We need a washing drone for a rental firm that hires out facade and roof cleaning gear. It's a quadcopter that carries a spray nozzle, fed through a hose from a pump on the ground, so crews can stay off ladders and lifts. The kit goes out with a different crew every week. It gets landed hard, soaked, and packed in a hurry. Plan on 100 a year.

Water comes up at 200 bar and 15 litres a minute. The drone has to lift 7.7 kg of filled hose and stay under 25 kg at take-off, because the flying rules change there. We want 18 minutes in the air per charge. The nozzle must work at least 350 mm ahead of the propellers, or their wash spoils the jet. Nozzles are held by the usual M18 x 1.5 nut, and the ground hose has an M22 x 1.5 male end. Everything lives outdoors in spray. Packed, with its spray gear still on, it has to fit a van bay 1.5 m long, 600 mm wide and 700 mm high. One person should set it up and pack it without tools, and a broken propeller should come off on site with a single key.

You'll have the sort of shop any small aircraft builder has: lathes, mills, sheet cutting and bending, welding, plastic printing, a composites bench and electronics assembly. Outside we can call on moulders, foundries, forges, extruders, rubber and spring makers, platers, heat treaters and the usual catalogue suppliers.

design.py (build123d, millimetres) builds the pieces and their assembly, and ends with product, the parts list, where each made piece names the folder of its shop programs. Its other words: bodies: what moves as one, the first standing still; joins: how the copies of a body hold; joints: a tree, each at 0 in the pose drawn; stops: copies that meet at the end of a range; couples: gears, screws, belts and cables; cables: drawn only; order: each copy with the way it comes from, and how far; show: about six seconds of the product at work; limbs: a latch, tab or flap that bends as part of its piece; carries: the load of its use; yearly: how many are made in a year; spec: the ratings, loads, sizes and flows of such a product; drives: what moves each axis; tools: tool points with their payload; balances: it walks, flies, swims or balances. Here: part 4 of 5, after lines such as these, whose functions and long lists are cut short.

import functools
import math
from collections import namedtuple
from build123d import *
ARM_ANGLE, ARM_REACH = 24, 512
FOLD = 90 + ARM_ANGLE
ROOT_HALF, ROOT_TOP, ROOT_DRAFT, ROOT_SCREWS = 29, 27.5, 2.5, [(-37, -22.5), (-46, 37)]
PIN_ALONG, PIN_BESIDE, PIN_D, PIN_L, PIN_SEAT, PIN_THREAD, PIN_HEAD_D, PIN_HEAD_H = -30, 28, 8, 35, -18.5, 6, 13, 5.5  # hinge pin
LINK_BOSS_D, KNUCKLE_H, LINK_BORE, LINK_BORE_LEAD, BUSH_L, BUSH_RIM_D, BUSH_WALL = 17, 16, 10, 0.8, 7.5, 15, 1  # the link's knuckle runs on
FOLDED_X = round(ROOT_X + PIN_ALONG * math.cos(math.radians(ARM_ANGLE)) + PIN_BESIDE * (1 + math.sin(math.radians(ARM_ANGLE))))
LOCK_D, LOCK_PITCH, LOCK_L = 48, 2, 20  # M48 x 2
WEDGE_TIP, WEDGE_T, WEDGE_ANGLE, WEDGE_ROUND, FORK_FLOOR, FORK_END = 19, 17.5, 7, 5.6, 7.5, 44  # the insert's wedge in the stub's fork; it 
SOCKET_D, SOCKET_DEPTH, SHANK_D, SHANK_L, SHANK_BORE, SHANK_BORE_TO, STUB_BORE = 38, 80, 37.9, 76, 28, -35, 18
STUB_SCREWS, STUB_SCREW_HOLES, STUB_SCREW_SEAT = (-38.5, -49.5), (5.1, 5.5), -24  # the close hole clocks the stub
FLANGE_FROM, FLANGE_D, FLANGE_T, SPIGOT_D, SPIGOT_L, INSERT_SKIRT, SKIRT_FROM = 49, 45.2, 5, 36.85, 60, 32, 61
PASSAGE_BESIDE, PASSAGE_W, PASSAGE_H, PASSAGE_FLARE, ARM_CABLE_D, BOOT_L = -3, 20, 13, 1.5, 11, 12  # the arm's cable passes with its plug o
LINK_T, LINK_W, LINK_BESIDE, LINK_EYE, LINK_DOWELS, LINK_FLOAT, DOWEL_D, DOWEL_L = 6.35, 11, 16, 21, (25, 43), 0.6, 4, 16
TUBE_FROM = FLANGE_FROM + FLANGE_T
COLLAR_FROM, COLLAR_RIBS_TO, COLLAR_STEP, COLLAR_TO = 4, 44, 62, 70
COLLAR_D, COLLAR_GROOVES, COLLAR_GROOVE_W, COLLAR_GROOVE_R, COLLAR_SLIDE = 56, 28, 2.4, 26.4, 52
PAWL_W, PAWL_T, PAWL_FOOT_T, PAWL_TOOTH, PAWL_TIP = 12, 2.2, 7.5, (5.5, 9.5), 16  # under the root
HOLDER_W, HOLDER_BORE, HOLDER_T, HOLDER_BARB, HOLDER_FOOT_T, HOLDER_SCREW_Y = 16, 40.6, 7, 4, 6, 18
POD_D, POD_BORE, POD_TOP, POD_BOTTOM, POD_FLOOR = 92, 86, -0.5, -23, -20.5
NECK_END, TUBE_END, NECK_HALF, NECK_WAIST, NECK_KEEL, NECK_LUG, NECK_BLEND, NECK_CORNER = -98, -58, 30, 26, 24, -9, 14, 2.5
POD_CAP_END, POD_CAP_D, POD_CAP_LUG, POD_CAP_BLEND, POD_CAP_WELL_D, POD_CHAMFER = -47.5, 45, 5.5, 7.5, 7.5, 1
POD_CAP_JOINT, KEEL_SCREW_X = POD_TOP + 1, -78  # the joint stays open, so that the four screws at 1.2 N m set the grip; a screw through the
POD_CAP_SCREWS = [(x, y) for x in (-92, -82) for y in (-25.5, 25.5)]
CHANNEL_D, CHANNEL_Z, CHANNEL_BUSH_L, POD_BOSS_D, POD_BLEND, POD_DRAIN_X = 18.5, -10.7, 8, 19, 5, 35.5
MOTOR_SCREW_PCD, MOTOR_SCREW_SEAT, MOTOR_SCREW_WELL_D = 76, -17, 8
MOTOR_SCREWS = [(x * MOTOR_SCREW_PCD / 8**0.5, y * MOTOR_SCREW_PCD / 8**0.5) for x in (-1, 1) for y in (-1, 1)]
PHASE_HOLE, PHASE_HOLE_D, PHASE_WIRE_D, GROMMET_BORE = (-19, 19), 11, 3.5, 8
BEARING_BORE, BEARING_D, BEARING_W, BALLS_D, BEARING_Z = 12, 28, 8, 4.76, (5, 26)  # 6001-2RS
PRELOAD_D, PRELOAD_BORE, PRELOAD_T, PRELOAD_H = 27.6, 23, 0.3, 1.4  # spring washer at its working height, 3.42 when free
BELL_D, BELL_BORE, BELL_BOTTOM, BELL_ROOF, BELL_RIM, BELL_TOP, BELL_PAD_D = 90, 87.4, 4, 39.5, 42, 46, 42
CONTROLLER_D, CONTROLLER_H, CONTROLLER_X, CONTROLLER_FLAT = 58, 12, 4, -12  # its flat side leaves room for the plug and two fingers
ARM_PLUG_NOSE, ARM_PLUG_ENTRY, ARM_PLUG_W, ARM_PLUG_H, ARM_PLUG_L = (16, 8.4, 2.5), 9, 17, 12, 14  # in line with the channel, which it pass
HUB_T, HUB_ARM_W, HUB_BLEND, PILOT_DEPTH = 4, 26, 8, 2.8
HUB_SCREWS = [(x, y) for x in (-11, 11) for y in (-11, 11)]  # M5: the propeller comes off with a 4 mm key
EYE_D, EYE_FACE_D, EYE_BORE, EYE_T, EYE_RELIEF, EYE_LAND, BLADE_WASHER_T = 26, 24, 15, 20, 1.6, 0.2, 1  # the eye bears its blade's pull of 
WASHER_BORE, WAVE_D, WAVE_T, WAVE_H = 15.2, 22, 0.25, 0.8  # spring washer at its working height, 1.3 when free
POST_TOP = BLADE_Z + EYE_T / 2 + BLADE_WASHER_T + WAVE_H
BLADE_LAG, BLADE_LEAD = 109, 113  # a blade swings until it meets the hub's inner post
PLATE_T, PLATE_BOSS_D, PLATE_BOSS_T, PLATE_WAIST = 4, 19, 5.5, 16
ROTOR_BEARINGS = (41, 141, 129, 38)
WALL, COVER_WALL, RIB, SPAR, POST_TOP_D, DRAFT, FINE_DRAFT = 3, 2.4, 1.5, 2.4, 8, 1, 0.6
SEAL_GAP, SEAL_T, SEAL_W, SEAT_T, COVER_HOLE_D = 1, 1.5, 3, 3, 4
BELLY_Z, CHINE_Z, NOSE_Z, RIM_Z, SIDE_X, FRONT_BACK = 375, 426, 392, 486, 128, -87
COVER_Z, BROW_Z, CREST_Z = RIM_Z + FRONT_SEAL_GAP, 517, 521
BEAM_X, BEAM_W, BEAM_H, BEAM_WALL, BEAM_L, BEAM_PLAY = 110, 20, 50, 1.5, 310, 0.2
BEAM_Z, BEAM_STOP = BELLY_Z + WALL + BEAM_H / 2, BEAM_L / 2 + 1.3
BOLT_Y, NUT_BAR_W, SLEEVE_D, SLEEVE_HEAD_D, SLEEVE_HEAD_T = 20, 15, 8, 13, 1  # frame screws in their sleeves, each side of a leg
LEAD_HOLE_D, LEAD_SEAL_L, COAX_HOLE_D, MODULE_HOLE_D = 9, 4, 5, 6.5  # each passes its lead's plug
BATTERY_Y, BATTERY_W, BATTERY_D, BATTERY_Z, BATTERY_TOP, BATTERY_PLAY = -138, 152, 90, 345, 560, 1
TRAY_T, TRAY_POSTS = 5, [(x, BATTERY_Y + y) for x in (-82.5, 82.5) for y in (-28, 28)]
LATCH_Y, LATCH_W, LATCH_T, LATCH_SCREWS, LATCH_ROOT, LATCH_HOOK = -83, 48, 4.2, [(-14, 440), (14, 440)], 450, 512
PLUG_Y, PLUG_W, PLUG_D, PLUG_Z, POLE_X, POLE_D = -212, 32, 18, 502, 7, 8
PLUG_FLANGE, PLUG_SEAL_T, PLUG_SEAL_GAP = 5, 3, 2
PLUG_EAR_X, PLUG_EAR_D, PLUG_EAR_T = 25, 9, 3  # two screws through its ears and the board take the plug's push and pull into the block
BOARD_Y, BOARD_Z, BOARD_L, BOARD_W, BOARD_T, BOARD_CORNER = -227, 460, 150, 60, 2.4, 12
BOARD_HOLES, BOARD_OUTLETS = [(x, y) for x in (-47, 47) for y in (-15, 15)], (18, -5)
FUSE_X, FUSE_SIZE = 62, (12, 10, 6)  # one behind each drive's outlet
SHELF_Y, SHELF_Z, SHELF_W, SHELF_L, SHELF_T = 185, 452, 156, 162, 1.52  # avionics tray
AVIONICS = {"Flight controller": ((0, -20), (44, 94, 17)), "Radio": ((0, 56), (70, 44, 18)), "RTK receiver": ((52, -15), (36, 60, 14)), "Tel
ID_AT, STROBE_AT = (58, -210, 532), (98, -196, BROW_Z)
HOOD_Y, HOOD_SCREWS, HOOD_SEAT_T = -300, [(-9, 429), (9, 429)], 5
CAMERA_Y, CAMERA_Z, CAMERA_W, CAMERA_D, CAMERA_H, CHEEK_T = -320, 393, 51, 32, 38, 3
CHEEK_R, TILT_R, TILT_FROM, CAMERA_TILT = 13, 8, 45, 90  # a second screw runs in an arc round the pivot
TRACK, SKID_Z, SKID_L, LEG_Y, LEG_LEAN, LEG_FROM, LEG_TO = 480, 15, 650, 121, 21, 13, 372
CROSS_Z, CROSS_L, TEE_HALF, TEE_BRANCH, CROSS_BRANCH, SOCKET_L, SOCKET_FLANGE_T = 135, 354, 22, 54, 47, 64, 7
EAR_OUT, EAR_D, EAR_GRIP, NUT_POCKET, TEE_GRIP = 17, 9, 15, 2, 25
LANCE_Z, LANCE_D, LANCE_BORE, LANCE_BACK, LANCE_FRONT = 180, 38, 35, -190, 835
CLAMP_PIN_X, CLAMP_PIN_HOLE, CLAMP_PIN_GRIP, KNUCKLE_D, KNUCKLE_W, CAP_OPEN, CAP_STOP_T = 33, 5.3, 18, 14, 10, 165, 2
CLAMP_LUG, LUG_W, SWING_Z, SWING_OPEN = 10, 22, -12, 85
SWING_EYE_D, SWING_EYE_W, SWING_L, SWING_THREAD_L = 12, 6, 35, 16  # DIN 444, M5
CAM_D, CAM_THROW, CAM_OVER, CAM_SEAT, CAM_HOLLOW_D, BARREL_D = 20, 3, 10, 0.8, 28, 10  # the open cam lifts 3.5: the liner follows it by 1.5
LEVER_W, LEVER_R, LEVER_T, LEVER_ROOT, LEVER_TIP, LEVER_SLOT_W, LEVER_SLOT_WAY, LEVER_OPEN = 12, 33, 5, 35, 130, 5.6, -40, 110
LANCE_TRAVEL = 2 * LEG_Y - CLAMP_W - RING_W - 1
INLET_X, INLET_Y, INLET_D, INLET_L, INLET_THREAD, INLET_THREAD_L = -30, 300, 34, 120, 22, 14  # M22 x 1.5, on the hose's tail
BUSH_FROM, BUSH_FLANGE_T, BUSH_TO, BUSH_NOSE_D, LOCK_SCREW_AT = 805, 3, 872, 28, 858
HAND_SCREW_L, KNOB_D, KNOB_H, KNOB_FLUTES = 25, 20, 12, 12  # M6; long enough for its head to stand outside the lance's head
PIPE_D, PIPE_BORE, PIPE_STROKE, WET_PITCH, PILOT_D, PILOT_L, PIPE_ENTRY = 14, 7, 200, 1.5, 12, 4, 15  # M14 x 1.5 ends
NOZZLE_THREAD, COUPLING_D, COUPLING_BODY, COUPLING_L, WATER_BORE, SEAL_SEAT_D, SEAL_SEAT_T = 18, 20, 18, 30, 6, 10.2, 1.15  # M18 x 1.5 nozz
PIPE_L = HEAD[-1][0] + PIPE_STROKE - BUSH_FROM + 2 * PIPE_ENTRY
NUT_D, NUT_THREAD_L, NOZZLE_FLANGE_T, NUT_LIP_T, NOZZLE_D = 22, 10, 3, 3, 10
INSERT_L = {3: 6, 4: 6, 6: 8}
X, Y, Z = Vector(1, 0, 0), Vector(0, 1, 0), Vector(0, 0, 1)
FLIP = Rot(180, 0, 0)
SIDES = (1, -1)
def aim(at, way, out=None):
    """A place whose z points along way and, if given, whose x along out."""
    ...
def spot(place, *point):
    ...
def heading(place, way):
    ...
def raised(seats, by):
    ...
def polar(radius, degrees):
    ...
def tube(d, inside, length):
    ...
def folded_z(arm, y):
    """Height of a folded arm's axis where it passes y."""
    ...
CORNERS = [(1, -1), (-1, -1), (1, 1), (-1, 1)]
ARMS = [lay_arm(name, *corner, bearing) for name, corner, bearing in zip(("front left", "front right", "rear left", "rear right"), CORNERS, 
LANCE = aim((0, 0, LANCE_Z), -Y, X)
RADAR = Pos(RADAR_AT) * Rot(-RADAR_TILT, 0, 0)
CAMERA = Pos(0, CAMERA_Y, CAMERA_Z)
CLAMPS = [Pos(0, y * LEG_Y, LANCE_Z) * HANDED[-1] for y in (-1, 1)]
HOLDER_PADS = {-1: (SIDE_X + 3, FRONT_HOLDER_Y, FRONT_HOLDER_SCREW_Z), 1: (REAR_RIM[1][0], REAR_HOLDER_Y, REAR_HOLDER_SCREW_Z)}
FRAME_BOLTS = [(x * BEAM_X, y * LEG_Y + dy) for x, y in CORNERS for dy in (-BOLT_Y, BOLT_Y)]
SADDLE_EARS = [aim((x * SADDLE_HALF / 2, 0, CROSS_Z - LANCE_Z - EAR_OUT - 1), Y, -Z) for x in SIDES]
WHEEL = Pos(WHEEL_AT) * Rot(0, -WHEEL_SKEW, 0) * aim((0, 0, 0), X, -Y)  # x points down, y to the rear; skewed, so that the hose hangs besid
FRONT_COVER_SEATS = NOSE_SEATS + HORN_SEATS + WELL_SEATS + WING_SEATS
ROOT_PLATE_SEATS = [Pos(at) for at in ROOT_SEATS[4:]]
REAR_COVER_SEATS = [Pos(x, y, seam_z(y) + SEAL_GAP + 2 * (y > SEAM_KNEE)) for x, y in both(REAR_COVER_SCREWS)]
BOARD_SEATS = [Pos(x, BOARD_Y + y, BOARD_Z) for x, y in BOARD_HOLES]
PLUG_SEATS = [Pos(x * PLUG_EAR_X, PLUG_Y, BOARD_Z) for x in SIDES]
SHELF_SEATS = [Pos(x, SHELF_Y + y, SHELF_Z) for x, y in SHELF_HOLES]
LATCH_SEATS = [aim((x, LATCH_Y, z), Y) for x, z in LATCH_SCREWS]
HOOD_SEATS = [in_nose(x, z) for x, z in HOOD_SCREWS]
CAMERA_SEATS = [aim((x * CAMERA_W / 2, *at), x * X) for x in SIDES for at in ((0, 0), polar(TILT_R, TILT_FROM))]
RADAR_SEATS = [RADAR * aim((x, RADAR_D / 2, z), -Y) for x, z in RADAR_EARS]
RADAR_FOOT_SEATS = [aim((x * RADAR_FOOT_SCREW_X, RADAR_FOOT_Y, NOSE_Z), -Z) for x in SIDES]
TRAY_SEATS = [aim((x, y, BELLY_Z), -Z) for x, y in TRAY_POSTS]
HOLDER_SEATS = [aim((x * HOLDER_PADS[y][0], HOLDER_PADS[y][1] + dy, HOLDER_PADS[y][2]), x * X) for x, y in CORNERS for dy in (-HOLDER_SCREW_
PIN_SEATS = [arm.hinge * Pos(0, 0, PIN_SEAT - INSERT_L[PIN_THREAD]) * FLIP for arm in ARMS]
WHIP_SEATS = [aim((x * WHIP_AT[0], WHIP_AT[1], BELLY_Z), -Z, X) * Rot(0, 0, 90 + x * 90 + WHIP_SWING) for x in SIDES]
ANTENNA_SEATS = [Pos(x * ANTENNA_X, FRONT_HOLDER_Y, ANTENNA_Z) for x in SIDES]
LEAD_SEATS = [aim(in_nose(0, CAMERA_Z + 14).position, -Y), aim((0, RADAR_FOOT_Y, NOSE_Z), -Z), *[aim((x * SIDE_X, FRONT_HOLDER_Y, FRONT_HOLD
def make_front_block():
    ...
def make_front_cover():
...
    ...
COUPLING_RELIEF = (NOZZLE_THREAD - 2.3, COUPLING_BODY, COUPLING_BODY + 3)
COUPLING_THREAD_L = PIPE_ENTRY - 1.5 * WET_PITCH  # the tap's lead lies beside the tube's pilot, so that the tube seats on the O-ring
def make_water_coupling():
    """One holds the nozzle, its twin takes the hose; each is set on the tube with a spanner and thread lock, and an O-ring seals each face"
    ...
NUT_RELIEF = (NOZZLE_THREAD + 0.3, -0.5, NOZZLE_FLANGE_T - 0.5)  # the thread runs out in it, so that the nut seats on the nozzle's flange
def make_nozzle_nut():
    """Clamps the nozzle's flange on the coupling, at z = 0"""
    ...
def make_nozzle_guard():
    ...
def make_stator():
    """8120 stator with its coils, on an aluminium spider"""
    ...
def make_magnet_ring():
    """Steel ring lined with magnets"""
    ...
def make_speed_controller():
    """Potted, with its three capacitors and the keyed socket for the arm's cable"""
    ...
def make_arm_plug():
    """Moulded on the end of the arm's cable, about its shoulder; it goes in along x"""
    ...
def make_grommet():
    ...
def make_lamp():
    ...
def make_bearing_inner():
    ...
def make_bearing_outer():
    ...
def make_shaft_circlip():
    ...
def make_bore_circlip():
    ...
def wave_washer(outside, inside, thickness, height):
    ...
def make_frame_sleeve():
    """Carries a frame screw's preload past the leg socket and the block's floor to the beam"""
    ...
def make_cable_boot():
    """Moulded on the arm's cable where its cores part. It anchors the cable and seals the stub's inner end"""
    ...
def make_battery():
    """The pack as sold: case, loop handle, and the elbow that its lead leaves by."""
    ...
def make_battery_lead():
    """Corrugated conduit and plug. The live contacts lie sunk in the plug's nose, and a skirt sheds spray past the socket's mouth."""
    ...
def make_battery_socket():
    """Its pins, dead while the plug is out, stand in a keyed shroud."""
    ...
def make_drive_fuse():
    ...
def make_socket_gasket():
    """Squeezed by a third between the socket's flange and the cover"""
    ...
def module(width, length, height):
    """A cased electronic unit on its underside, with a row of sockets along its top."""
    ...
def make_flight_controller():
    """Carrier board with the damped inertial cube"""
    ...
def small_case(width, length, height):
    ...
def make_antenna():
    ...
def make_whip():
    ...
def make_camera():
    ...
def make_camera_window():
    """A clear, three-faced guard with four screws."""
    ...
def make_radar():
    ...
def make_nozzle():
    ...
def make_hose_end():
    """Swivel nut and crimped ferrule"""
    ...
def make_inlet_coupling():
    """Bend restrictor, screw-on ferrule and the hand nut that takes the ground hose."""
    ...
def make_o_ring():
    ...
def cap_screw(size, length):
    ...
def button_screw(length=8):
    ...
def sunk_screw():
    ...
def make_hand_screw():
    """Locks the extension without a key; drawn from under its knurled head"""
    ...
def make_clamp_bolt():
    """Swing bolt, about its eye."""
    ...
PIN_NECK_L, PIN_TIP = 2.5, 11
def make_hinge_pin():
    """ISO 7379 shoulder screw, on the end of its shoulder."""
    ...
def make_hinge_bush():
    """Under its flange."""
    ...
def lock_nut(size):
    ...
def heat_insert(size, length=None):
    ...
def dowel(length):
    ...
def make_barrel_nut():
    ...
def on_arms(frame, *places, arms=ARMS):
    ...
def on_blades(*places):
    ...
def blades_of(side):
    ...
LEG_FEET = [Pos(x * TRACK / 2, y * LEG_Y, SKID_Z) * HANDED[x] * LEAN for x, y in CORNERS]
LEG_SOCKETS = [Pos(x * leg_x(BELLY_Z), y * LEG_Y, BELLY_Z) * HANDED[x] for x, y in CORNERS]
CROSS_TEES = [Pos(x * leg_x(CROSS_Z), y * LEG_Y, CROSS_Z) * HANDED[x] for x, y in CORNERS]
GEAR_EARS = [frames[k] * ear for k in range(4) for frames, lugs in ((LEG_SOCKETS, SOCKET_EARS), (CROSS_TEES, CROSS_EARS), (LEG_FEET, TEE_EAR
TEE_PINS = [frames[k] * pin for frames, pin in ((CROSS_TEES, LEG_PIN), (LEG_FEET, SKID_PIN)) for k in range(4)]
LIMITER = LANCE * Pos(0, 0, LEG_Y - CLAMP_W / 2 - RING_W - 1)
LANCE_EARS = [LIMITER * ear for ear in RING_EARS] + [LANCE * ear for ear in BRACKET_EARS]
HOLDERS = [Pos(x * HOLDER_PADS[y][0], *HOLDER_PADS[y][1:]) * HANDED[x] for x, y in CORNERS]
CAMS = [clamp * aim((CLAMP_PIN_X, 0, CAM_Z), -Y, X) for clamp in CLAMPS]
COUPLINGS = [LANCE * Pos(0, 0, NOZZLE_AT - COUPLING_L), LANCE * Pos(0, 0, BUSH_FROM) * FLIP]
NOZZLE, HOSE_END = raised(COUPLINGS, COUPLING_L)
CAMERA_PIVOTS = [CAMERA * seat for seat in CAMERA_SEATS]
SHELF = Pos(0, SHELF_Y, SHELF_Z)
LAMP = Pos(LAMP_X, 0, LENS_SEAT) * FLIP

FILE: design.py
# Threaded inserts by size: the copy that takes them, and their mouths
INSERTS = {
    3: [("Front block-1", FRONT_COVER_SEATS + BOARD_SEATS + PLUG_SEATS + LATCH_SEATS), ("Rear block-1", REAR_COVER_SEATS + SHELF_SEATS + ROOT_PLATE_SEATS), ("Radar bracket-1", RADAR_SEATS)],
    4: [("Front block-1", TRAY_SEATS + RADAR_FOOT_SEATS + HOLDER_SEATS[:4]), ("Rear block-1", HOLDER_SEATS[4:])],
    6: [("Front block-1", PIN_SEATS[:2]), ("Rear block-1", PIN_SEATS[2:] + WHIP_SEATS), ("Front holder-1", ANTENNA_SEATS[:1]), ("Front holder-2", ANTENNA_SEATS[1:])],
}

PLACES = {
    **{name: [Location()] for name in ("Front block", "Rear block", "Front cover", "Rear cover", "Rear seal", "Battery tray", "Battery latch", "Battery", "Battery lead", "Camera hood", "Radar bracket")},
    "Front gasket": [Pos(0, 0, RIM_Z)],
    "Side beam": [Pos(x * BEAM_X, 0, BEAM_Z) for x in SIDES],
    "Frame screw, thread lock": [Pos(*at, BELLY_Z - SOCKET_FLANGE_T - SLEEVE_HEAD_T) * FLIP for at in FRAME_BOLTS],
    "Frame sleeve": [Pos(*at, BELLY_Z - SOCKET_FLANGE_T) for at in FRAME_BOLTS],
    "Nut bar": [Pos(x * BEAM_X, y * LEG_Y, BELLY_Z + WALL + BEAM_WALL) for x, y in CORNERS],
    "Root plate": [arm.root * Pos(0, 0, ROOT_TOP + SHELF_T / 2) * Rot(90 - 90 * arm.side, 0, 0) for arm in ARMS[2:]],
    "Root screw, thread lock": raised(ROOT_PLATE_SEATS, SHELF_T),
    **{f"M{size} insert": [seat for _, seats in hosts for seat in seats] for size, hosts in INSERTS.items()},
    "Cover screw, nylon patch": raised(FRONT_COVER_SEATS + REAR_COVER_SEATS, SEAT_T),
    "Board screw, thread lock": raised(BOARD_SEATS, BOARD_T) + raised(SHELF_SEATS, SHELF_T),
    "Socket screw, thread lock": raised(PLUG_SEATS, BOARD_T + PLUG_EAR_T),
    "Latch screw, thread lock": raised(LATCH_SEATS, LATCH_T),
    "Short insert": HOOD_SEATS,
    "Hood screw, thread lock": raised(HOOD_SEATS, HOOD_SEAT_T),
    "Lead seal": raised(LEAD_SEATS, -LEAD_SEAL_L),
    "Radar screw, thread lock": raised(RADAR_SEATS, SEAT_T),
    "Bracket screw, thread lock": raised(RADAR_FOOT_SEATS + HOLDER_SEATS, HOLDER_FOOT_T),
    "Tray screw, thread lock": raised(TRAY_SEATS, BELLY_Z - BATTERY_Z + TRAY_T),
    "Front holder": HOLDERS[:2],
    "Rear holder": HOLDERS[2:],
    "Power board": [Pos(0, BOARD_Y, BOARD_Z)],
    "Drive fuse": [Pos(x * FUSE_X, BOARD_Y + y, BOARD_Z + BOARD_T) for x in SIDES for y in BOARD_OUTLETS],
    "Battery socket": [Pos(0, PLUG_Y, BOARD_Z + BOARD_T)],
    "Socket gasket": [Pos(0, PLUG_Y, COVER_Z - PLUG_SEAL_GAP / 2)],
    "Avionics tray": [SHELF],
    **{name: [SHELF * Pos(*at, SHELF_T)] for name, (at, _) in AVIONICS.items()},
    "Remote ID module": [Pos(ID_AT)],
    "Strobe": [Pos(STROBE_AT)],
    "Satellite antenna": ANTENNA_SEATS,
    "Whip antenna": WHIP_SEATS,
    "Camera": [CAMERA],
    "Camera window": [CAMERA],
    "Camera washer": CAMERA_PIVOTS,
    "Camera screw, thread lock": raised(CAMERA_PIVOTS, 0.5 + CHEEK_T),
    "Radar": [RADAR],
    "Leg": raised(LEG_FEET, LEG_FROM),
    "Leg socket": LEG_SOCKETS,
    "Cross tee": CROSS_TEES,
    "Skid tee": LEG_FEET,
    "Cross tube": [aim((-CROSS_L / 2, y * LEG_Y, CROSS_Z), X) for y in (-1, 1)],
    "Skid": [aim((x * TRACK / 2, -SKID_L / 2, SKID_Z), Y, heading(foot, X)) for x, foot in zip(SIDES, LEG_FEET)],
    "Skid cap": [aim((x * TRACK / 2, y * SKID_L / 2, SKID_Z), y * Y) for x, y in CORNERS],
    **{f"{name} screw": raised(lugs, EAR_GRIP / 2) for name, lugs in (("Gear", GEAR_EARS), ("Saddle", [clamp * ear for clamp in CLAMPS for ear in SADDLE_EARS]), ("Lance", LANCE_EARS))},
    **{f"{name} nut": [ear * Pos(0, 0, -EAR_GRIP / 2) * FLIP for ear in lugs] for name, lugs in (("Gear", GEAR_EARS), ("Saddle", [clamp * ear for clamp in CLAMPS for ear in SADDLE_EARS]), ("Lance", LANCE_EARS))},
    "Tee screw": raised(TEE_PINS, TEE_GRIP / 2),
    "Tee nut": [pin * Pos(0, 0, -TEE_GRIP / 2) * FLIP for pin in TEE_PINS],
    **{name: on_arms("axial") for name in ("Hinge stub", "Arm insert", "Lock collar")},
    "Stub screw, thread lock": on_arms("root", *[Pos(along, 0, PAWL_BACK) * FLIP for along in STUB_SCREWS]),
    "Collar pawl": on_arms("root"),
    "Cable boot": on_arms("axial", Pos(0, 0, -SHANK_L)),
    "Hinge link": [arm.root * Rot(90 - 90 * arm.side, 0, 0) for arm in ARMS],
    "Link dowel": on_arms("axial", *[aim((LINK_BESIDE, -DOWEL_L / 2, along), Y) for along in LINK_DOWELS]),
    "Hinge bush": on_arms("hinge", Pos(0, 0, KNUCKLE_H / 2), FLIP * Pos(0, 0, KNUCKLE_H / 2)),
    "Hinge pin, thread lock": on_arms("hinge", Pos(0, 0, PIN_SEAT)),
    "Arm tube": on_arms("pod", aim((TUBE_FROM - ARM_REACH, 0, 0), X, Y)),
    "Keel screw, thread lock": on_arms("pod", Pos(KEEL_SCREW_X, 0, POD_BOTTOM) * FLIP),
    **{name: on_arms("pod") for name in ("Pod", "Pod cap", "Speed controller", "Motor base", "Stator")},

    "Pod screw, thread lock": on_arms("pod", *[Pos(*at, POD_CAP_LUG) for at in POD_CAP_SCREWS]),
    "Motor screw, thread lock": on_arms("pod", *[Pos(*at, MOTOR_SCREW_SEAT) * FLIP for at in MOTOR_SCREWS]),
    "Grommet": on_arms("pod", Pos(PHASE_HOLE)),
    "Cable bush": on_arms("pod", aim((TUBE_END, 0, CHANNEL_Z), X)),
    "Arm plug": on_arms("pod", Pos(CONTROLLER_FLAT - ARM_PLUG_ENTRY, 0, CHANNEL_Z)),
    "Green lamp": on_arms("pod", LAMP, arms=ARMS[:2]),
    "Red lamp": on_arms("pod", LAMP, arms=ARMS[2:]),
    "Lamp lens": on_arms("pod", LAMP),
    "Bearing outer ring": on_arms("pod", *[Pos(0, 0, z) for z in BEARING_Z]),
    "Bearing inner ring": on_arms("pod", *[Pos(0, 0, z) for z in BEARING_Z]),
    "Bearing spacer": on_arms("pod", Pos(0, 0, BEARING_Z[0] + BEARING_W)),
    "Bearing spring": on_arms("pod", Pos(0, 0, BEARING_Z[0] - PRELOAD_H)),
    "Bore circlip": on_arms("pod", Pos(0, 0, BORE_GROOVE[1])),
    "Shaft circlip": on_arms("hub", Pos(0, 0, SHAFT_GROOVE[1])),
    **{name: on_arms("hub") for name in ("Motor bell", "Magnet ring", "Motor shaft", "Propeller hub")},
    "Hub screw, thread lock": on_arms("hub", *[Pos(*at, BELL_TOP + HUB_T) for at in HUB_SCREWS]),
    "Hub plate": on_arms("hub", Pos(0, 0, POST_TOP)),
    "Plate screw, thread lock": on_arms("hub", *[Pos(*at, POST_TOP + PLATE_T) for at in POSTS]),
    "Blade screw, thread lock": on_arms("hub", *[Pos(*at, POST_TOP + PLATE_BOSS_T) for at in PIVOTS]),
    "Lower blade washer": on_blades(Pos(0, 0, -EYE_T / 2 - BLADE_WASHER_T)),
    "Upper blade washer": on_blades(Pos(0, 0, EYE_T / 2)),
    "Wave washer": on_blades(Pos(0, 0, EYE_T / 2 + BLADE_WASHER_T)),
    "Blade CW": blades_of(1),
    "Blade CCW": blades_of(-1),
    "Clamp saddle": CLAMPS,
    "Clamp cap": CLAMPS,
    "Clamp liner": CLAMPS,
    "Clamp screw": [clamp * aim((x, CLAMP_PIN_GRIP / 2, z), Y) for clamp in CLAMPS for x, z in CLAMP_PINS],
    "Clamp nut": [clamp * aim((x, -CLAMP_PIN_GRIP / 2, z), -Y, Z) for clamp in CLAMPS for x, z in CLAMP_PINS],
    "Clamp bolt": [clamp * Pos(CLAMP_PIN_X, 0, SWING_Z) for clamp in CLAMPS],
    "Cam lever": CAMS,
    "Barrel nut": CAMS,
    "Lance tube": [LANCE * Pos(0, 0, LANCE_BACK)],
    **{name: [LANCE] for name in ("Lance bush", "Lance head", "Hose bracket")},
    "Hose strap": [LANCE * WHEEL],
    "Limiter ring": [LIMITER],
    "Lock screw": [LANCE * aim((0, -PIPE_D / 2 - HAND_SCREW_L, LOCK_SCREW_AT), -Y)],
    "Extension tube": [LANCE * Pos(0, 0, BUSH_FROM - PIPE_ENTRY)],
    "Water coupling": COUPLINGS,
    "Inner O-ring": raised(COUPLINGS, PIPE_ENTRY + SEAL_SEAT_T / 2),
    "Outer O-ring": raised(COUPLINGS, COUPLING_L - SEAL_SEAT_T / 2),
    **{name: [NOZZLE] for name in ("Nozzle", "Nozzle nut", "Nozzle guard")},
    "Hose end": [HOSE_END],
    "Inlet coupling": [aim((INLET_X, INLET_Y, INLET_D / 2), Y, X)],
}


def copies(name, piece):
    return [place * piece for place in PLACES[name]]


if __name__ == "__main__":
    assembly = Compound(children=[
        *copies("Front block", make_front_block()),  # Front block
        *copies("Rear block", make_rear_block()),  # Rear block
        *copies("Front cover", make_front_cover()),  # Front cover
        *copies("Rear cover", make_rear_cover()),  # Rear cover
        *copies("Front gasket", make_front_gasket()),  # Front gasket
        *copies("Rear seal", make_rear_seal()),  # Rear seal
        *copies("Side beam", make_side_beam()),  # Side beam
        *copies("Nut bar", make_nut_bar()),  # Nut bar
        *copies("Frame screw, thread lock", cap_screw(5, 20)),  # Frame screw, thread lock
        *copies("Frame sleeve", make_frame_sleeve()),  # Frame sleeve
        *copies("Root plate", make_root_plate()),  # Root plate
        *copies("Root screw, thread lock", button_screw()),  # Root screw, thread lock
        *copies("M3 insert", heat_insert(3)),  # M3 insert
        *copies("Short insert", heat_insert(3, WALL)),  # Short insert
        *copies("Lead seal", tube(LEAD_HOLE_D + 0.6, 3, LEAD_SEAL_L)),  # Lead seal
        *copies("M4 insert", heat_insert(4)),  # M4 insert
        *copies("M6 insert", heat_insert(6)),  # M6 insert
        *copies("Cover screw, nylon patch", button_screw()),  # Cover screw, nylon patch
        *copies("Board screw, thread lock", button_screw()),  # Board screw, thread lock
        *copies("Socket screw, thread lock", button_screw(10)),  # Socket screw, thread lock
        *copies("Latch screw, thread lock", button_screw(10)),  # Latch screw, thread lock
        *copies("Hood screw, thread lock", button_screw()),  # Hood screw, thread lock
        *copies("Radar screw, thread lock", button_screw()),  # Radar screw, thread lock
        *copies("Bracket screw, thread lock", cap_screw(4, 12)),  # Bracket screw, thread lock
        *copies("Tray screw, thread lock", cap_screw(4, 40)),  # Tray screw, thread lock
        *copies("Battery tray", make_battery_tray()),  # Battery tray
        *copies("Battery latch", make_battery_latch()),  # Battery latch
        *copies("Battery", make_battery()),  # Battery
        *copies("Battery lead", make_battery_lead()),  # Battery lead
        *copies("Front holder", make_front_holder()),  # Front holder
        *copies("Rear holder", make_rear_holder()),  # Rear holder
        *copies("Power board", make_power_board()),  # Power board
        *copies("Drive fuse", make_drive_fuse()),  # Drive fuse
        *copies("Battery socket", make_battery_socket()),  # Battery socket
        *copies("Socket gasket", make_socket_gasket()),  # Socket gasket
        *copies("Avionics tray", make_avionics_tray()),  # Avionics tray
        *copies("Flight controller", make_flight_controller()),  # Flight controller
        *copies("Radio", module(*AVIONICS["Radio"][1])),  # Radio
        *copies("RTK receiver", module(*AVIONICS["RTK receiver"][1])),  # RTK receiver
        *copies("Telemetry link", module(*AVIONICS["Telemetry link"][1])),  # Telemetry link
        *copies("Remote ID module", small_case(34, 26, 12)),  # Remote ID module
        *copies("Strobe", small_case(18, 26, 9)),  # Strobe
        *copies("Satellite antenna", make_antenna()),  # Satellite antenna
        *copies("Whip antenna", make_whip()),  # Whip antenna
        *copies("Camera hood", make_camera_hood()),  # Camera hood
        *copies("Camera", make_camera()),  # Camera
        *copies("Camera window", make_camera_window()),  # Camera window
        *copies("Camera washer", tube(7, 3.2, 0.5)),  # Camera washer
        *copies("Camera screw, thread lock", button_screw()),  # Camera screw, thread lock
        *copies("Radar bracket", make_radar_bracket()),  # Radar bracket
        *copies("Radar", make_radar()),  # Radar
        *copies("Leg", make_leg()),  # Leg
        *copies("Leg socket", make_leg_socket()),  # Leg socket
        *copies("Cross tee", make_cross_tee()),  # Cross tee
        *copies("Skid tee", make_skid_tee()),  # Skid tee
        *copies("Cross tube", make_cross_tube()),  # Cross tube
        *copies("Skid", make_skid()),  # Skid
        *copies("Skid cap", make_skid_cap()),  # Skid cap
        *copies("Gear screw", cap_screw(3, 20)),  # Gear screw
        *copies("Gear nut", lock_nut(3)),  # Gear nut
        *copies("Tee screw", cap_screw(3, 30)),  # Tee screw
        *copies("Tee nut", lock_nut(3)),  # Tee nut
        *copies("Hinge stub", make_hinge_stub()),  # Hinge stub
        *copies("Stub screw, thread lock", cap_screw(5, 20)),  # Stub screw, thread lock
        *copies("Cable boot", make_cable_boot()),  # Cable boot
        *copies("Hinge link", make_hinge_link()),  # Hinge link
        *copies("Link dowel", dowel(DOWEL_L)),  # Link dowel
        *copies("Hinge bush", make_hinge_bush()),  # Hinge bush
        *copies("Hinge pin, thread lock", make_hinge_pin()),  # Hinge pin, thread lock
        *copies("Arm insert", make_arm_insert()),  # Arm insert
        *copies("Lock collar", make_lock_collar()),  # Lock collar
        *copies("Collar pawl", make_collar_pawl()),  # Collar pawl
        *copies("Arm tube", make_arm_tube()),  # Arm tube
        *copies("Pod", make_pod()),  # Pod
        *copies("Keel screw, thread lock", button_screw(6)),  # Keel screw, thread lock
        *copies("Pod cap", make_pod_cap()),  # Pod cap
        *copies("Pod screw, thread lock", cap_screw(4, 12)),  # Pod screw, thread lock
        *copies("Speed controller", make_speed_controller()),  # Speed controller
        *copies("Arm plug", make_arm_plug()),  # Arm plug
        *copies("Green lamp", make_lamp()),  # Green lamp
        *copies("Red lamp", make_lamp()),  # Red lamp
        *copies("Lamp lens", make_lamp_lens()),  # Lamp lens
        *copies("Motor base", make_motor_base()),  # Motor base
        *copies("Motor screw, thread lock", cap_screw(4, 20)),  # Motor screw, thread lock
        *copies("Grommet", make_grommet()),  # Grommet
        *copies("Cable bush", tube(CHANNEL_D + 1, ARM_CABLE_D, CHANNEL_BUSH_L)),  # Cable bush
        *copies("Stator", make_stator()),  # Stator
        *copies("Bearing outer ring", make_bearing_outer()),  # Bearing outer ring
        *copies("Bearing inner ring", make_bearing_inner()),  # Bearing inner ring
        *copies("Bearing spacer", make_bearing_spacer()),  # Bearing spacer
        *copies("Bearing spring", wave_washer(PRELOAD_D, PRELOAD_BORE, PRELOAD_T, PRELOAD_H)),  # Bearing spring
        *copies("Bore circlip", make_bore_circlip()),  # Bore circlip
        *copies("Shaft circlip", make_shaft_circlip()),  # Shaft circlip
        *copies("Motor bell", make_motor_bell()),  # Motor bell
        *copies("Magnet ring", make_magnet_ring()),  # Magnet ring
        *copies("Motor shaft", make_motor_shaft()),  # Motor shaft
        *copies("Propeller hub", make_propeller_hub()),  # Propeller hub
        *copies("Hub screw, thread lock", cap_screw(5, 10)),  # Hub screw, thread lock
        *copies("Lower blade washer", tube(EYE_FACE_D, WASHER_BORE, BLADE_WASHER_T)),  # Lower blade washer
        *copies("Upper blade washer", tube(EYE_FACE_D, WASHER_BORE, BLADE_WASHER_T)),  # Upper blade washer
        *copies("Wave washer", wave_washer(WAVE_D, WASHER_BORE, WAVE_T, WAVE_H)),  # Wave washer
        *copies("Blade CW", make_blade_cw()),  # Blade CW
        *copies("Blade CCW", make_blade_ccw()),  # Blade CCW
        *copies("Hub plate", make_hub_plate()),  # Hub plate
        *copies("Plate screw, thread lock", cap_screw(4, 12)),  # Plate screw, thread lock
        *copies("Blade screw, thread lock", sunk_screw()),  # Blade screw, thread lock
        *copies("Clamp saddle", make_clamp_saddle()),  # Clamp saddle
        *copies("Saddle screw", cap_screw(3, 20)),  # Saddle screw
        *copies("Saddle nut", lock_nut(3)),  # Saddle nut
        *copies("Clamp cap", make_clamp_cap()),  # Clamp cap
        *copies("Clamp liner", liner()),  # Clamp liner
        *copies("Clamp screw", cap_screw(5, 25)),  # Clamp screw
        *copies("Clamp nut", lock_nut(5)),  # Clamp nut
        *copies("Clamp bolt", make_clamp_bolt()),  # Clamp bolt
        *copies("Cam lever", make_cam_lever()),  # Cam lever
        *copies("Barrel nut", make_barrel_nut()),  # Barrel nut
        *copies("Lance tube", make_lance_tube()),  # Lance tube
        *copies("Limiter ring", make_limiter_ring()),  # Limiter ring
        *copies("Hose bracket", make_hose_bracket()),  # Hose bracket
        *copies("Hose strap", make_hose_strap()),  # Hose strap
        *copies("Lance screw", cap_screw(3, 20)),  # Lance screw
        *copies("Lance nut", lock_nut(3)),  # Lance nut
        *copies("Lance bush", make_lance_bush()),  # Lance bush
        *copies("Lance head", make_lance_head()),  # Lance head
        *copies("Lock screw", make_hand_screw()),  # Lock screw
        *copies("Extension tube", make_extension_tube()),  # Extension tube
        *copies("Water coupling", make_water_coupling()),  # Water coupling
        *copies("Inner O-ring", make_o_ring()),  # Inner O-ring
        *copies("Outer O-ring", make_o_ring()),  # Outer O-ring
        *copies("Nozzle", make_nozzle()),  # Nozzle
        *copies("Nozzle nut", make_nozzle_nut()),  # Nozzle nut
        *copies("Nozzle guard", make_nozzle_guard()),  # Nozzle guard
        *copies("Hose end", make_hose_end()),  # Hose end
        *copies("Inlet coupling", make_inlet_coupling()),  # Inlet coupling
    ])


# ======== The product

def xyz(vector):
    return [round(v, 4) for v in vector]


def share(name, k=0, of=1):
    """The k-th of equal shares of a piece's copies."""
    count = len(PLACES[name]) // of
    return [f"{name}-{n + 1}" for n in range(k * count, (k + 1) * count)]


def shares(names, k=0, of=1):
    return [copy for name in names for copy in share(name, k, of)]


def place_of(copy):
    name, _, number = copy.rpartition("-")
    return PLACES[name][int(number) - 1]


def put(chosen, way=Z, travel=40):
    """Steps that bring copies in from the side `way` of their own axes; those that come alike share a step."""
    steps = {}
    for copy in share(chosen) if isinstance(chosen, str) else chosen:
        steps.setdefault(tuple(xyz(heading(place_of(copy), way))), []).append(copy)
    return [{"put": alike, "from": list(side), "travel": travel} for side, alike in steps.items()]


def group(name, steps, way, travel):
    return [{"group": name, "steps": steps}, {"put": ["@" + name], "from": xyz(way), "travel": travel}]


def inserts_of(host):
    return [f"M{size} insert-{n + 1}" for size, hosts in INSERTS.items() for n, copy in enumerate(name for name, seats in hosts for _ in seats) if copy == host]


def with_inserts(host, way, travel):
    return group(host.lower().replace("-", " "), [{"put": [host]}, *put(inserts_of(host), travel=15)], way, travel)


def made(folder, material, finish, **more):
    return {"folder": folder, "material": material, "finish": finish, **more}


def unit(name, grams, finish="black plastic", **more):
    return {"bought": name, "grams": grams, "finish": finish, **more}


def thread(male, d, pitch, start, end):
    return {"male": male, "d": d, "pitch": pitch, "from": list(start), "to": list(end)}


def along_z(male, d, pitch, z0, z1):
    return thread(male, d, pitch, (0, 0, z0), (0, 0, z1))


ALUMINIUM, STAINLESS, SPRINGY = "aluminium 6061-T6", "stainless steel 304", "stainless spring steel 301"
BLACK_METAL, CARBON = "black anodised", "#2b2d33 plastic"
MOTOR = "frameless brushless outrunner motor 8120, 100 KV, 44.4 V, 3 N m, 80 A peak, sensorless"
BEARING = "deep groove ball bearing 6001-2RS C3, 12 x 28 x 8, sealed"
CAMERA_UNIT = "full HD pilot camera with two lights, 12 V 6 W"
SINTERED = ["Battery tray", "Battery latch", "Front holder", "Rear holder", "Camera hood", "Radar bracket", "Leg socket", "Cross tee", "Skid tee", "Collar pawl",
            "Clamp saddle", "Clamp cap", "Limiter ring", "Hose bracket", "Lance head", "Nozzle guard"]
ANODISED = ["Side beam", "Leg", "Skid", "Cross tube", "Arm insert", "Pod", "Pod cap", "Motor base", "Motor bell", "Propeller hub", "Hub plate", "Cam lever"]
STANDARD = {
    "ISO4762 M5x25": ["Clamp screw"], "ISO4762 M5x20": ["Frame screw, thread lock", "Stub screw, thread lock"], "ISO4762 M5x10": ["Hub screw, thread lock"],
    "ISO4762 M4x40": ["Tray screw, thread lock"], "ISO4762 M4x20": ["Motor screw, thread lock"], "ISO4762 M4x12": ["Bracket screw, thread lock", "Pod screw, thread lock", "Plate screw, thread lock"],
    "ISO4762 M3x30": ["Tee screw"], "ISO4762 M3x20": ["Gear screw", "Saddle screw", "Lance screw"], "ISO10642 M5x16": ["Blade screw, thread lock"], "ISO7380 M3x10": ["Latch screw, thread lock", "Socket screw, thread lock"],
    "ISO7380 M3x8": ["Cover screw, nylon patch", "Root screw, thread lock", "Board screw, thread lock", "Hood screw, thread lock", "Radar screw, thread lock", "Camera screw, thread lock"],
    "ISO10511 M3": ["Gear nut", "Tee nut", "Saddle nut", "Lance nut"], "ISO7040 M5": ["Clamp nut"], "ISO2338 4x16": ["Link dowel"], "ISO7380 M3x6": ["Keel screw, thread lock"],
}
SOFT_RING = {"bought": "ORING 7x1.5", "material": "rubber NBR"}

PIECES = {
    **{name: made(name.lower().replace(" ", "_"), "PA12", "black plastic") for name in SINTERED},
    **{name: made(name.lower().replace(" ", "_"), ALUMINIUM, BLACK_METAL) for name in ANODISED},
    "Front block": made("front_block", "PA6-GF30", "black plastic"),
    "Rear block": made("rear_block", "PA6-GF30", "black plastic"),
    "Front cover": made("front_cover", "ASA", "white plastic"),
    "Rear cover": made("rear_cover", "ASA", "white plastic"),
    "Nut bar": made("nut_bar", STAINLESS, "stainless steel"),
    "Root plate": made("root_plate", "aluminium 5052-H32", BLACK_METAL),
    "Front gasket": made("front_gasket", "foam", "black foam"),
    "Skid cap": made("skid_cap", "rubber EPDM", "black rubber"),
    "Hinge stub": made("hinge_stub", "aluminium 7075-T6", BLACK_METAL, threads=[along_z(True, LOCK_D, LOCK_PITCH, 0, LOCK_L)]),
    "Lock collar": made("lock_collar", "PA6-GF30", "#25272c plastic", threads=[along_z(False, LOCK_D, LOCK_PITCH, COLLAR_FROM, COLLAR_THREAD_TO)]),
    "Hinge link": made("hinge_link", "stainless steel 420", "stainless steel"),
    "Bearing spacer": made("bearing_spacer", ALUMINIUM, "aluminium"),
    "Motor shaft": made("motor_shaft", "stainless steel 420", "stainless steel"),
    "Blade CW": made("blade_cw", "PA6-GF30", "#596074 plastic"),
    "Blade CCW": made("blade_ccw", "PA6-GF30", "#596074 plastic"),
    "Lamp lens": made("lamp_lens", "PC", "clear"),
    "Avionics tray": made("avionics_tray", "aluminium 5052-H32", "aluminium"),
    "Power board": made("power_board", "FR4", "green"),
    "Lance bush": made("lance_bush", ALUMINIUM, BLACK_METAL, threads=[thread(False, 6, 1, (0, -BUSH_BORE / 2, LOCK_SCREW_AT), (0, -BUSH_NOSE_D / 2, LOCK_SCREW_AT))]),
    "Lock screw": unit("knurled hand screw M6 x 25, nylon head 20 x 12 on a stainless stud", 10, threads=[along_z(True, 6, 1, 0, -HAND_SCREW_L)]),
    "Extension tube": made("extension_tube", STAINLESS, "stainless steel", threads=[along_z(True, PIPE_D, WET_PITCH, *ends) for ends in ((PILOT_L, PIPE_ENTRY + 2), (PIPE_L - PIPE_ENTRY - 2, PIPE_L - PILOT_L))]),
    "Water coupling": made("water_coupling", STAINLESS, "stainless steel", threads=[along_z(False, PIPE_D, WET_PITCH, 0, COUPLING_THREAD_L), along_z(True, NOZZLE_THREAD, WET_PITCH, COUPLING_RELIEF[2], COUPLING_L)]),
    "Nozzle nut": made("nozzle_nut", "brass C360", "nickel", threads=[along_z(False, NOZZLE_THREAD, WET_PITCH, -NUT_THREAD_L, NUT_RELIEF[1])]),
    "Arm tube": unit("roll-wrapped carbon fibre tube 40 x 37, cut to 400 and drilled", 113, CARBON, material="carbon fibre"),
    "Lance tube": unit("roll-wrapped carbon fibre tube 38 x 35, cut to 1025", 273, CARBON, material="carbon fibre"),
    "Stator": unit(MOTOR, 300, "copper"),
    "Magnet ring": unit(MOTOR, 110, "steel"),
    "Speed controller": unit("potted FOC speed controller (ESC), 14S 63 V, 80 A peak, CAN and PWM, rotor angle by observer, braking limited by bus voltage, sealed 60 A socket, 3 bullet sockets for the phases", 70),
    "Arm plug": unit("sealed, keyed latching plug, 2 x 60 A and 2 CAN contacts, sold moulded on the arm's cable", 8),
    "Grommet": unit("rubber grommet for a 11 mm hole in 3 mm plate, bore 8", 0.5, "black rubber", material="rubber EPDM"),
    "Cable bush": unit("slit rubber cable bush 19.5 x 8, for an 18.5 mm hole and an 11 mm cable", 2, "black rubber", material="rubber EPDM"),
    "Green lamp": unit("LED lamp module, green, 5 V 1 W", 2, "#19e07a plastic"),
    "Red lamp": unit("LED lamp module, red, 5 V 1 W", 2, "#e0261c plastic"),
    "Bearing outer ring": unit(BEARING, 15, "steel", material="bearing steel 100Cr6"),
    "Bearing inner ring": unit(BEARING, 7, "steel", material="bearing steel 100Cr6"),
    "Bore circlip": unit("bore circlip DIN 472 28 x 1.2, groove 29.4 x 1.3", 1.8, "stainless steel", material=SPRINGY, flexible=True),
    "Shaft circlip": unit("shaft circlip DIN 471 12 x 1, groove 11.5 x 1.1", 0.5, "stainless steel", material=SPRINGY, flexible=True),
    **{f"{level} blade washer": unit("nylon friction washer 15.2 x 24 x 1", 0.3, material="PA6") for level in ("Lower", "Upper")},
    "Wave washer": unit("wave spring washer 15 x 22 x 0.25, for 15 mm shaft, 25 N", 0.4, "stainless steel", material=SPRINGY, flexible=True),
    "Bearing spring": unit("wave spring washer for bearing 6001, 27.6 x 23 x 0.3, 40 N", 0.43, "steel", material="spring steel", flexible=True),
    "Frame sleeve": unit("headed compression limiter M5, 8 x 10, head 13 x 1, stainless A2", 3, "stainless steel", material=STAINLESS),
    "Hinge pin, thread lock": unit("shoulder screw 8 x 35, M6, ISO 7379, stainless 420, hardened and ground", 20.5, "stainless steel", material="stainless steel 420", threads=[along_z(True, PIN_THREAD, 1, -PIN_NECK_L, -PIN_TIP)]),
    "Hinge bush": unit("flanged composite bush 8 x 10 x 7.5, flange 15, PTFE on a bronze back", 2.5, "bronze", material="phosphor bronze"),
    "Rear seal": unit("self-adhesive EPDM foam strip 3 x 1.5", 2, "black foam", material="foam"),
    "Battery": unit("smart lithium polymer battery 12S 44.4 V 16 Ah 710 Wh in a hard case, with protection board and thermistor", 4120, "#33363c plastic"),
    "Battery lead": unit("anti-spark plug, 2 sunk 8 mm contacts, 150 A lasting, 300 A peak, keyed, on its corrugated conduit", 110),
    "Battery socket": unit("anti-spark battery socket, 2 shrouded 8 mm pins, 150 A lasting, 300 A peak, keyed, with two screw ears", 42),
    "Drive fuse": unit("surface-mount fuse 80 A, 75 V DC, 12 x 10 x 6", 3, "white plastic"),
    "Socket gasket": unit("closed-cell foam gasket 42 x 28 x 3, sold with the battery socket", 0.2, "black foam", material="foam"),
    "Lead seal": unit("slit silicone cable seal 9.6 x 4, for a 9 mm hole and leads of 2.5 to 3", 0.3, "black rubber", material="silicone"),
    "Cable boot": unit("sealing boot 30.4 x 12 for a 28 mm bore, sold moulded on the arm's 11 mm cable", 8, "black rubber", material="rubber EPDM"),
    "Clamp liner": unit("self-adhesive EPDM rubber strip 20 x 3, cut to 21", 1.5, "black rubber", material="rubber EPDM"),
    "Hose strap": unit("releasable cable tie 4.8 x 200, nylon", 1.3, material="PA6", flexible=True),
    "Short insert": {"bought": "INSERT M3x3"},
    "Flight controller": unit("flight controller with damped IMU, barometer and compass, 5 V 3 W", 75),
    "Radio": unit("2.4 GHz control and video radio module, receiver and transmitter, 12 V 6 W", 75),
    "RTK receiver": unit("dual-antenna RTK GNSS receiver, 5 V 1 W", 40),
    "Telemetry link": unit("868 MHz telemetry radio module, receiver and transmitter, 12 V 2 W", 20),
    "Remote ID module": unit("remote identification module, 12 V 0.3 W", 15, "dark grey plastic"),
    "Strobe": unit("anti-collision strobe, 12 V 1 W", 6),
    "Satellite antenna": unit("helical GNSS antenna with M6 stud and lead", 25, "dark grey plastic", threads=[along_z(True, 6, 1, 0, -INSERT_L[6])]),
    "Whip antenna": unit("hinged whip antenna with M6 bulkhead and lead", 15, threads=[along_z(True, 6, 1, 0, -INSERT_L[6])]),
    "Camera": unit(CAMERA_UNIT, 70, threads=[thread(False, 3, 0.5, xyz(seat.position), xyz(spot(seat, 0, 0, -7))) for seat in CAMERA_SEATS]),
    "Camera window": unit(CAMERA_UNIT, 3, "clear", material="PC"),
    "Camera washer": unit("plastic washer M3, 3.2 x 7 x 0.5, nylon", 0.02, material="PA6"),
    "Radar": unit("wall-distance radar, 0.5 to 50 m, 43 x 30 degrees, CAN, 12 V 2 W", 110, "#25272c plastic"),
    "Clamp bolt": unit("swing bolt DIN 444 B M5 x 35, stainless A2", 8, "stainless steel", material=STAINLESS, threads=[along_z(True, 5, 0.8, SWING_L - SWING_THREAD_L, SWING_L)]),
    "Barrel nut": unit("cross dowel barrel nut M5, 10 x 12, slotted, stainless A2", 6.2, "stainless steel", material=STAINLESS, threads=[thread(False, 5, 0.8, (0, -BARREL_D / 2, 0), (0, BARREL_D / 2, 0))]),
    "Nozzle": unit("flat-fan washer nozzle, size 045, 25 degrees, 300 bar", 8, "stainless steel", material="stainless steel 420"),
    "Hose end": unit("hose end DN6 with swivel nut M18 x 1.5, 250 bar", 60, "stainless steel", material=STAINLESS, threads=[along_z(False, NOZZLE_THREAD, WET_PITCH, -NUT_THREAD_L, 0)]),
    "Inlet coupling": unit("hose coupling DN6 with hand nut M22 x 1.5, screw-on ferrule and bend restrictor, 250 bar", 95, threads=[along_z(False, INLET_THREAD, WET_PITCH, INLET_L - INLET_THREAD_L, INLET_L)]),
    "Inner O-ring": SOFT_RING,
    "Outer O-ring": SOFT_RING,
    **{f"M{size} insert": {"bought": f"INSERT M{size}x{length}"} for size, length in INSERT_L.items()},
    **{name: {"bought": size, "material": STAINLESS, "finish": "stainless steel"} for size, names in STANDARD.items() for name in names},
}

ON_ARM = ["Arm insert", "Hinge link", "Hinge bush", "Link dowel", "Arm tube", "Pod", "Keel screw, thread lock", "Pod cap", "Pod screw, thread lock", "Speed controller", "Arm plug", "Lamp lens", "Motor base", "Motor screw, thread lock",
          "Cable bush", "Grommet", "Stator", "Bearing outer ring", "Bearing spring", "Bore circlip"]
ON_ROTOR = ["Motor bell", "Magnet ring", "Motor shaft", "Bearing inner ring", "Bearing spacer", "Shaft circlip", "Propeller hub", "Hub screw, thread lock", "Lower blade washer", "Upper blade washer",
            "Wave washer", "Hub plate", "Plate screw, thread lock", "Blade screw, thread lock"]
LAMPS = shares(["Green lamp", "Red lamp"])
BLADES = [share("Blade CW" if arm.side > 0 else "Blade CCW", k // 2, 2) for k, arm in enumerate(ARMS)]
HOLDER_OF = ["Rear holder-1", "Rear holder-2", "Front holder-1", "Front holder-2"]
CLAMP_NAMES = ("front", "rear")

BODIES = {
    "frame": [],
    "battery": ["Battery-1", "Battery lead-1"],  # the lead bends, and is unplugged before the pack is lifted
    "camera": shares(["Camera", "Camera window", "Camera washer", "Camera screw, thread lock"]),  # its screws are eased to tilt it
    "lance": shares(["Lance tube", "Limiter ring", "Hose bracket", "Hose strap", "Lance screw", "Lance nut", "Lance bush", "Lance head", "Lock screw", "Inlet coupling"]),  # the inlet only hangs on the hose
    "extension": shares(["Extension tube", "Water coupling", "Inner O-ring", "Outer O-ring", "Nozzle", "Nozzle nut", "Nozzle guard", "Hose end"]),
    **{f"{name} {body}": shares(names, k, 2) for k, name in enumerate(CLAMP_NAMES) for body, names in (("cap", ["Clamp cap", "Clamp liner"]), ("bolt", ["Clamp bolt", "Barrel nut"]), ("lever", ["Cam lever"]))},
    **{f"{arm.name} arm": shares(ON_ARM, k, 4) + [LAMPS[k]] for k, arm in enumerate(ARMS)},
    **{f"{arm.name} collar": share("Lock collar", k, 4) for k, arm in enumerate(ARMS)},
    **{f"{arm.name} rotor": shares(ON_ROTOR, k, 4) for k, arm in enumerate(ARMS)},
    **{f"{arm.name} blade {n + 1}": [copy] for arm, pair in zip(ARMS, BLADES) for n, copy in enumerate(pair)},
}

JOINS = [
    *[[insert, host, "press"] for host in dict.fromkeys(host for hosts in INSERTS.values() for host, _ in hosts) for insert in inserts_of(host)],  # knurled and melted in
    *[[f"{fitting}-{k + 1}", f"Leg-{k + 1}", "clamp"] for fitting in ("Leg socket", "Cross tee", "Skid tee") for k in range(4)],
    *[[f"Skid tee-{k + 1}", f"Skid-{k % 2 + 1}", "clamp"] for k in range(4)],
    *[[f"Cross tee-{k + 1}", f"Cross tube-{k // 2 + 1}", "clamp"] for k in range(4)],
    *[[f"Skid cap-{k + 1}", f"Skid-{k % 2 + 1}", "press"] for k in range(4)],
    *[[f"Clamp saddle-{n}", f"Cross tube-{n}", "clamp"] for n in (1, 2)],
    *[[f"Clamp liner-{n}", f"Clamp cap-{n}", "glue"] for n in (1, 2)],
    *[[copy, f"{host}-{k + 1}", how] for k in range(4) for name, host, how in (
        ("Arm insert", "Arm tube", "glue"), ("Link dowel", "Arm insert", "press"), ("Hinge bush", "Hinge link", "press"), ("Pod", "Arm tube", "clamp"), ("Pod cap", "Arm tube", "clamp"), ("Arm plug", "Speed controller", "snap"), ("Speed controller", "Pod", "glue"),
        ("Cable boot", "Hinge stub", "press"), ("Cable bush", "Pod", "press"), ("Lamp lens", "Pod", "glue"), ("Stator", "Motor base", "glue"), ("Bearing inner ring", "Motor shaft", "press"),
        ("Magnet ring", "Motor bell", "glue"), ("Motor shaft", "Motor bell", "press")) for copy in share(name, k, 4)],
    *[[copy, "Front block-1", "press"] for copy in shares(["Short insert", "Lead seal"])],  # the short inserts are melted in too
    *[[upper, base, "press"] for upper, base in zip(share("Bearing outer ring")[1::2], share("Motor base"))],
    # Stubs and beams are bedded in structural adhesive, which takes up their play and seals the blocks
    *[[stub, "Front block-1" if arm.y < 0 else "Rear block-1", "glue"] for stub, arm in zip(share("Hinge stub"), ARMS)],
    *[[beam, host, "glue"] for beam in share("Side beam") for host in ("Front block-1", "Rear block-1")],
    *[[f"Nut bar-{k + 1}", f"Side beam-{k % 2 + 1}", "glue"] for k in range(4)],
    *[[lamp, f"Pod-{k + 1}", "glue"] for k, lamp in enumerate(LAMPS)],
    *[[fuse, "Power board-1", "solder"] for fuse in share("Drive fuse")],
    *[[f"{name}-1", "Avionics tray-1", "glue"] for name in AVIONICS],  # on foam tape, which peels off for a change
    *[[f"{a}-1", f"{b}-1", how] for a, b, how in (
        ("Remote ID module", "Front cover", "glue"), ("Strobe", "Front cover", "glue"),  # on sealing tape round their leads
        ("Battery lead", "Battery", "glue"),  # potted in the pack by its maker
        ("Front gasket", "Front block", "glue"), ("Rear seal", "Rear block", "glue"), ("Battery socket", "Power board", "solder"),
        ("Limiter ring", "Lance tube", "clamp"), ("Hose bracket", "Lance tube", "clamp"), ("Lance bush", "Lance tube", "glue"), ("Lance head", "Lance tube", "glue"), ("Nozzle guard", "Nozzle nut", "glue"),
        ("Hose strap", "Hose bracket", "tie"))],
]

UNSCREWED, COLLAR_RUN = COLLAR_SLIDE / LOCK_PITCH * 360, ARM_REACH + NECK_END - COLLAR_TO  # off its thread, a collar slides as far as the pod
JAW_OPEN, LATCH_OPEN, PAWL_OPEN = 7, 5, 2.6


def parked(arm, bearing):
    """The rotor's turn, in its running sense, that sets its hub square to the arm."""
    way = heading(arm.root, X)
    return round(-arm.side * (math.degrees(math.atan2(way.Y, way.X)) + 90 - bearing) % 360, 1)


def stowed(k):
    """What is set before an arm folds: hub square, blades together (inward in front, outward behind), collar unscrewed."""
    arm = ARMS[k]
    return {f"{arm.name} rotor": parked(arm, ROTOR_BEARINGS[k]), f"{arm.name} blade 1": -90 * arm.y, f"{arm.name} blade 2": 90 * arm.y, f"{arm.name} collar.turn": UNSCREWED}


def before_fold(k):
    front, rear = k % 2, k % 2 + 2
    ready = lambda n: {**stowed(n), f"{ARMS[n].name} collar.slide": COLLAR_SLIDE, f"{ARMS[n].name} catch": JAW_OPEN}
    first = {**ready(front), f"{ARMS[rear].name} rotor": parked(ARMS[rear], ROTOR_BEARINGS[rear])}
    return first if k == front else {**first, f"{ARMS[front].name} fold": FOLD, **ready(rear)}


def joint(name, kind, on, moves, place, way, **more):
    return {"name": name, "type": kind, "on": on, "moves": moves, "at": xyz(place.position), "axis": xyz(heading(place, way)), **more}


def blade_range(arm):
    return sorted([arm.side * BLADE_LAG, -arm.side * BLADE_LEAD])


def arm_joints(k, arm):
    name, n = arm.name, k + 1
    return [
        joint(f"{name} fold", "hinge", "frame", f"{name} arm", arm.hinge, arm.side * Z, range=[0, FOLD], after=before_fold(k), holds_by=[f"Lock collar-{n}", f"Hinge stub-{n}"]),
        joint(f"{name} collar", "turn-slide", f"{name} arm", f"{name} collar", arm.axial, Z, range={"slide": [0, COLLAR_RUN], "turn": [0, COLLAR_RUN / LOCK_PITCH * 360]},
              after={f"{name} pawl": PAWL_OPEN}, holds_by=[f"Collar pawl-{n}", f"Lock collar-{n}"]),
        joint(f"{name} rotor", "hinge", f"{name} arm", f"{name} rotor", arm.hub * Pos(0, 0, BEARING_Z[1]), -arm.side * Z),
        *[joint(f"{name} blade {b + 1}", "hinge", f"{name} rotor", f"{name} blade {b + 1}", frame, Z, range=blade_range(arm), holds_by=[f"Upper blade washer-{2 * k + b + 1}", BLADES[k][b]])
          for b, frame in enumerate(arm.blades)],
    ]


def clamp_joints(k, name):
    """The open lever frees the bolt, the bolt swings aside and the cap opens: the lance comes off without tools."""
    hinge, swing = [CLAMPS[k] * Pos(x, 0, z) for x, z in CLAMP_PINS]
    cam, loose = [f"Cam lever-{k + 1}", f"Clamp cap-{k + 1}"], {f"{name} lever": LEVER_OPEN}
    return [
        joint(f"{name} bolt", "hinge", "frame", f"{name} bolt", swing, Y, range=[0, SWING_OPEN], after=loose, holds_by=cam),
        joint(f"{name} lever", "hinge", f"{name} bolt", f"{name} lever", CAMS[k], -Z, range=[0, LEVER_OPEN], holds_by=cam),
        joint(f"{name} cap", "hinge", "frame", f"{name} cap", hinge, -Y, range=[0, CAP_OPEN], after={**loose, f"{name} bolt": SWING_OPEN}, holds_by=cam),
    ]


def catch(arm, copy):
    """The barbed jaw of the holder that takes this arm."""
    pad_x, pad_y, screw_z = HOLDER_PADS[-arm.y]
    x, z, up = FOLDED_X - pad_x, folded_z(arm, pad_y) - screw_z, -arm.y
    return {"name": f"{arm.name} catch", "of": copy, "box": [[x - 29, -HOLDER_W, min(z + up * 3, z + up * 30)], [x + 26, HOLDER_W, max(z + up * 3, z + up * 30)]],
            "at": xyz(spot(place_of(copy), x - (HOLDER_BORE + HOLDER_T) / 2, 0, z + up * 3)), "axis": xyz(heading(place_of(copy), -up * Y)), "range": [0, JAW_OPEN]}


def pawl(arm, copy):
    return {"name": f"{arm.name} pawl", "of": copy, "box": [[PAWL_ROOT + 0.5, -PAWL_W, PAWL_BACK - 1], [PAWL_TIP + 1, PAWL_W, STUB_SCREW_SEAT]],
            "at": xyz(spot(arm.root, PAWL_ROOT + 0.5, 0, PAWL_BACK + PAWL_T / 2)), "axis": xyz(heading(arm.root, Y)), "range": [0, PAWL_OPEN]}


JOINTS = [
    *[one for k, arm in enumerate(ARMS) for one in arm_joints(k, arm)],
    *[one for k, name in enumerate(CLAMP_NAMES) for one in clamp_joints(k, name)],
    joint("lance", "slide", "frame", "lance", LANCE, -Z, range=[0, LANCE_TRAVEL], after={f"{name} lever": LEVER_OPEN for name in CLAMP_NAMES}, holds_by=["Clamp liner-1", "Lance tube-1"]),  # it also turns, and lifts out of the open clamps
    joint("extension", "slide", "lance", "extension", LANCE * Pos(0, 0, LOCK_SCREW_AT), -Z, range=[0, PIPE_STROKE], holds_by=["Lock screw-1", "Extension tube-1"]),  # it also turns, to set the fan's plane
    joint("camera", "hinge", "frame", "camera", CAMERA, X, range=[0, CAMERA_TILT], holds_by=["Camera screw, thread lock-2", "Camera hood-1"]),
    joint("battery", "slide", "frame", "battery", Pos(0, BATTERY_Y, BELLY_Z), Z, range=[0, 210], comes_out=True, after={"latch": LATCH_OPEN}, holds_by="hand"),  # the latch keeps it seated; the hand holds it only on its way out
]


POLARITY = ((1, "red"), (-1, "black"))


def lead(d, colour, *stations):
    """A cable through (body, point) stations; at each it heads from the one before to the one after."""
    points = [Vector(point) for _, point in stations]
    steps = [(b - a).normalized() for a, b in zip(points, points[1:])]
    ways = [(a + b).normalized() for a, b in zip([steps[0], *steps], [*steps, steps[-1]])]
    return {"d": d, "finish": f"{colour} rubber", "through": [[body, xyz(point), xyz(way)] for (body, _), point, way in zip(stations, points, ways)]}


def fixed(*points, x=1):
    return [("frame", (x * p[0], *p[1:])) for p in points]


def through_beam(x, lane, z):
    """From the front to the rear, beside the bolts."""
    return fixed(*[(BEAM_X + lane * 5.5, y, z) for y in (-BEAM_L / 2 - 6, -LEG_Y - BOLT_Y, 0, LEG_Y + BOLT_Y, BEAM_L / 2 + 6)], x=x)


def on_tray(*points, x=1):
    """Heights count from the avionics tray's underside."""
    return fixed(*[(u, v, SHELF_Z + w) for u, v, w in points], x=x)


COIL_R, COIL_PITCH, COIL_TURNS = 12.5, 100, 3.25  # the jacket is set in this coil: it holds 80 mm, of which folding draws out 58


def arm_cable(arm):
    """One stiff, jacketed cable from the boot, along the link's back and through the wedge, and coiled down the tube to its plug."""
    body, beside, wound = f"{arm.name} arm", arm.side * PASSAGE_BESIDE, round(360 * COIL_TURNS)
    coil = [(SKIRT_FROM + 24 + COIL_PITCH * turn / 360, *polar(COIL_R * min(0.15 + turn / 240, 1), turn - wound + 200)) for turn in range(0, wound + 1, 30)]
    coil += [(coil[-1][0] + on, *polar(radius, turn)) for on, radius, turn in ((10, 12.3, 232), (22, 11.6, 257), (34, 11, 268))]
    return lead(ARM_CABLE_D, "black", *[("frame", spot(arm.root, *at, 0)) for at in ((-SHANK_L, 0), (BOOT_L - SHANK_L, 0), (PIN_ALONG - 10, beside), (PIN_ALONG + 2, beside))],
                *[(body, spot(arm.root, along, beside, 0)) for along in (PIN_ALONG + 3, WEDGE_TIP, SKIRT_FROM)],
                *[(body, spot(arm.root, *point)) for point in coil],
                *[(body, spot(arm.pod, x, 0, CHANNEL_Z)) for x in (TUBE_END + CHANNEL_BUSH_L / 2, CONTROLLER_FLAT - ARM_PLUG_ENTRY - ARM_PLUG_L)])


def to_boot(arm, beside, z):
    return [("frame", spot(arm.root, along, arm.side * beside, z)) for along in (-SHANK_L - 6, -SHANK_L)]
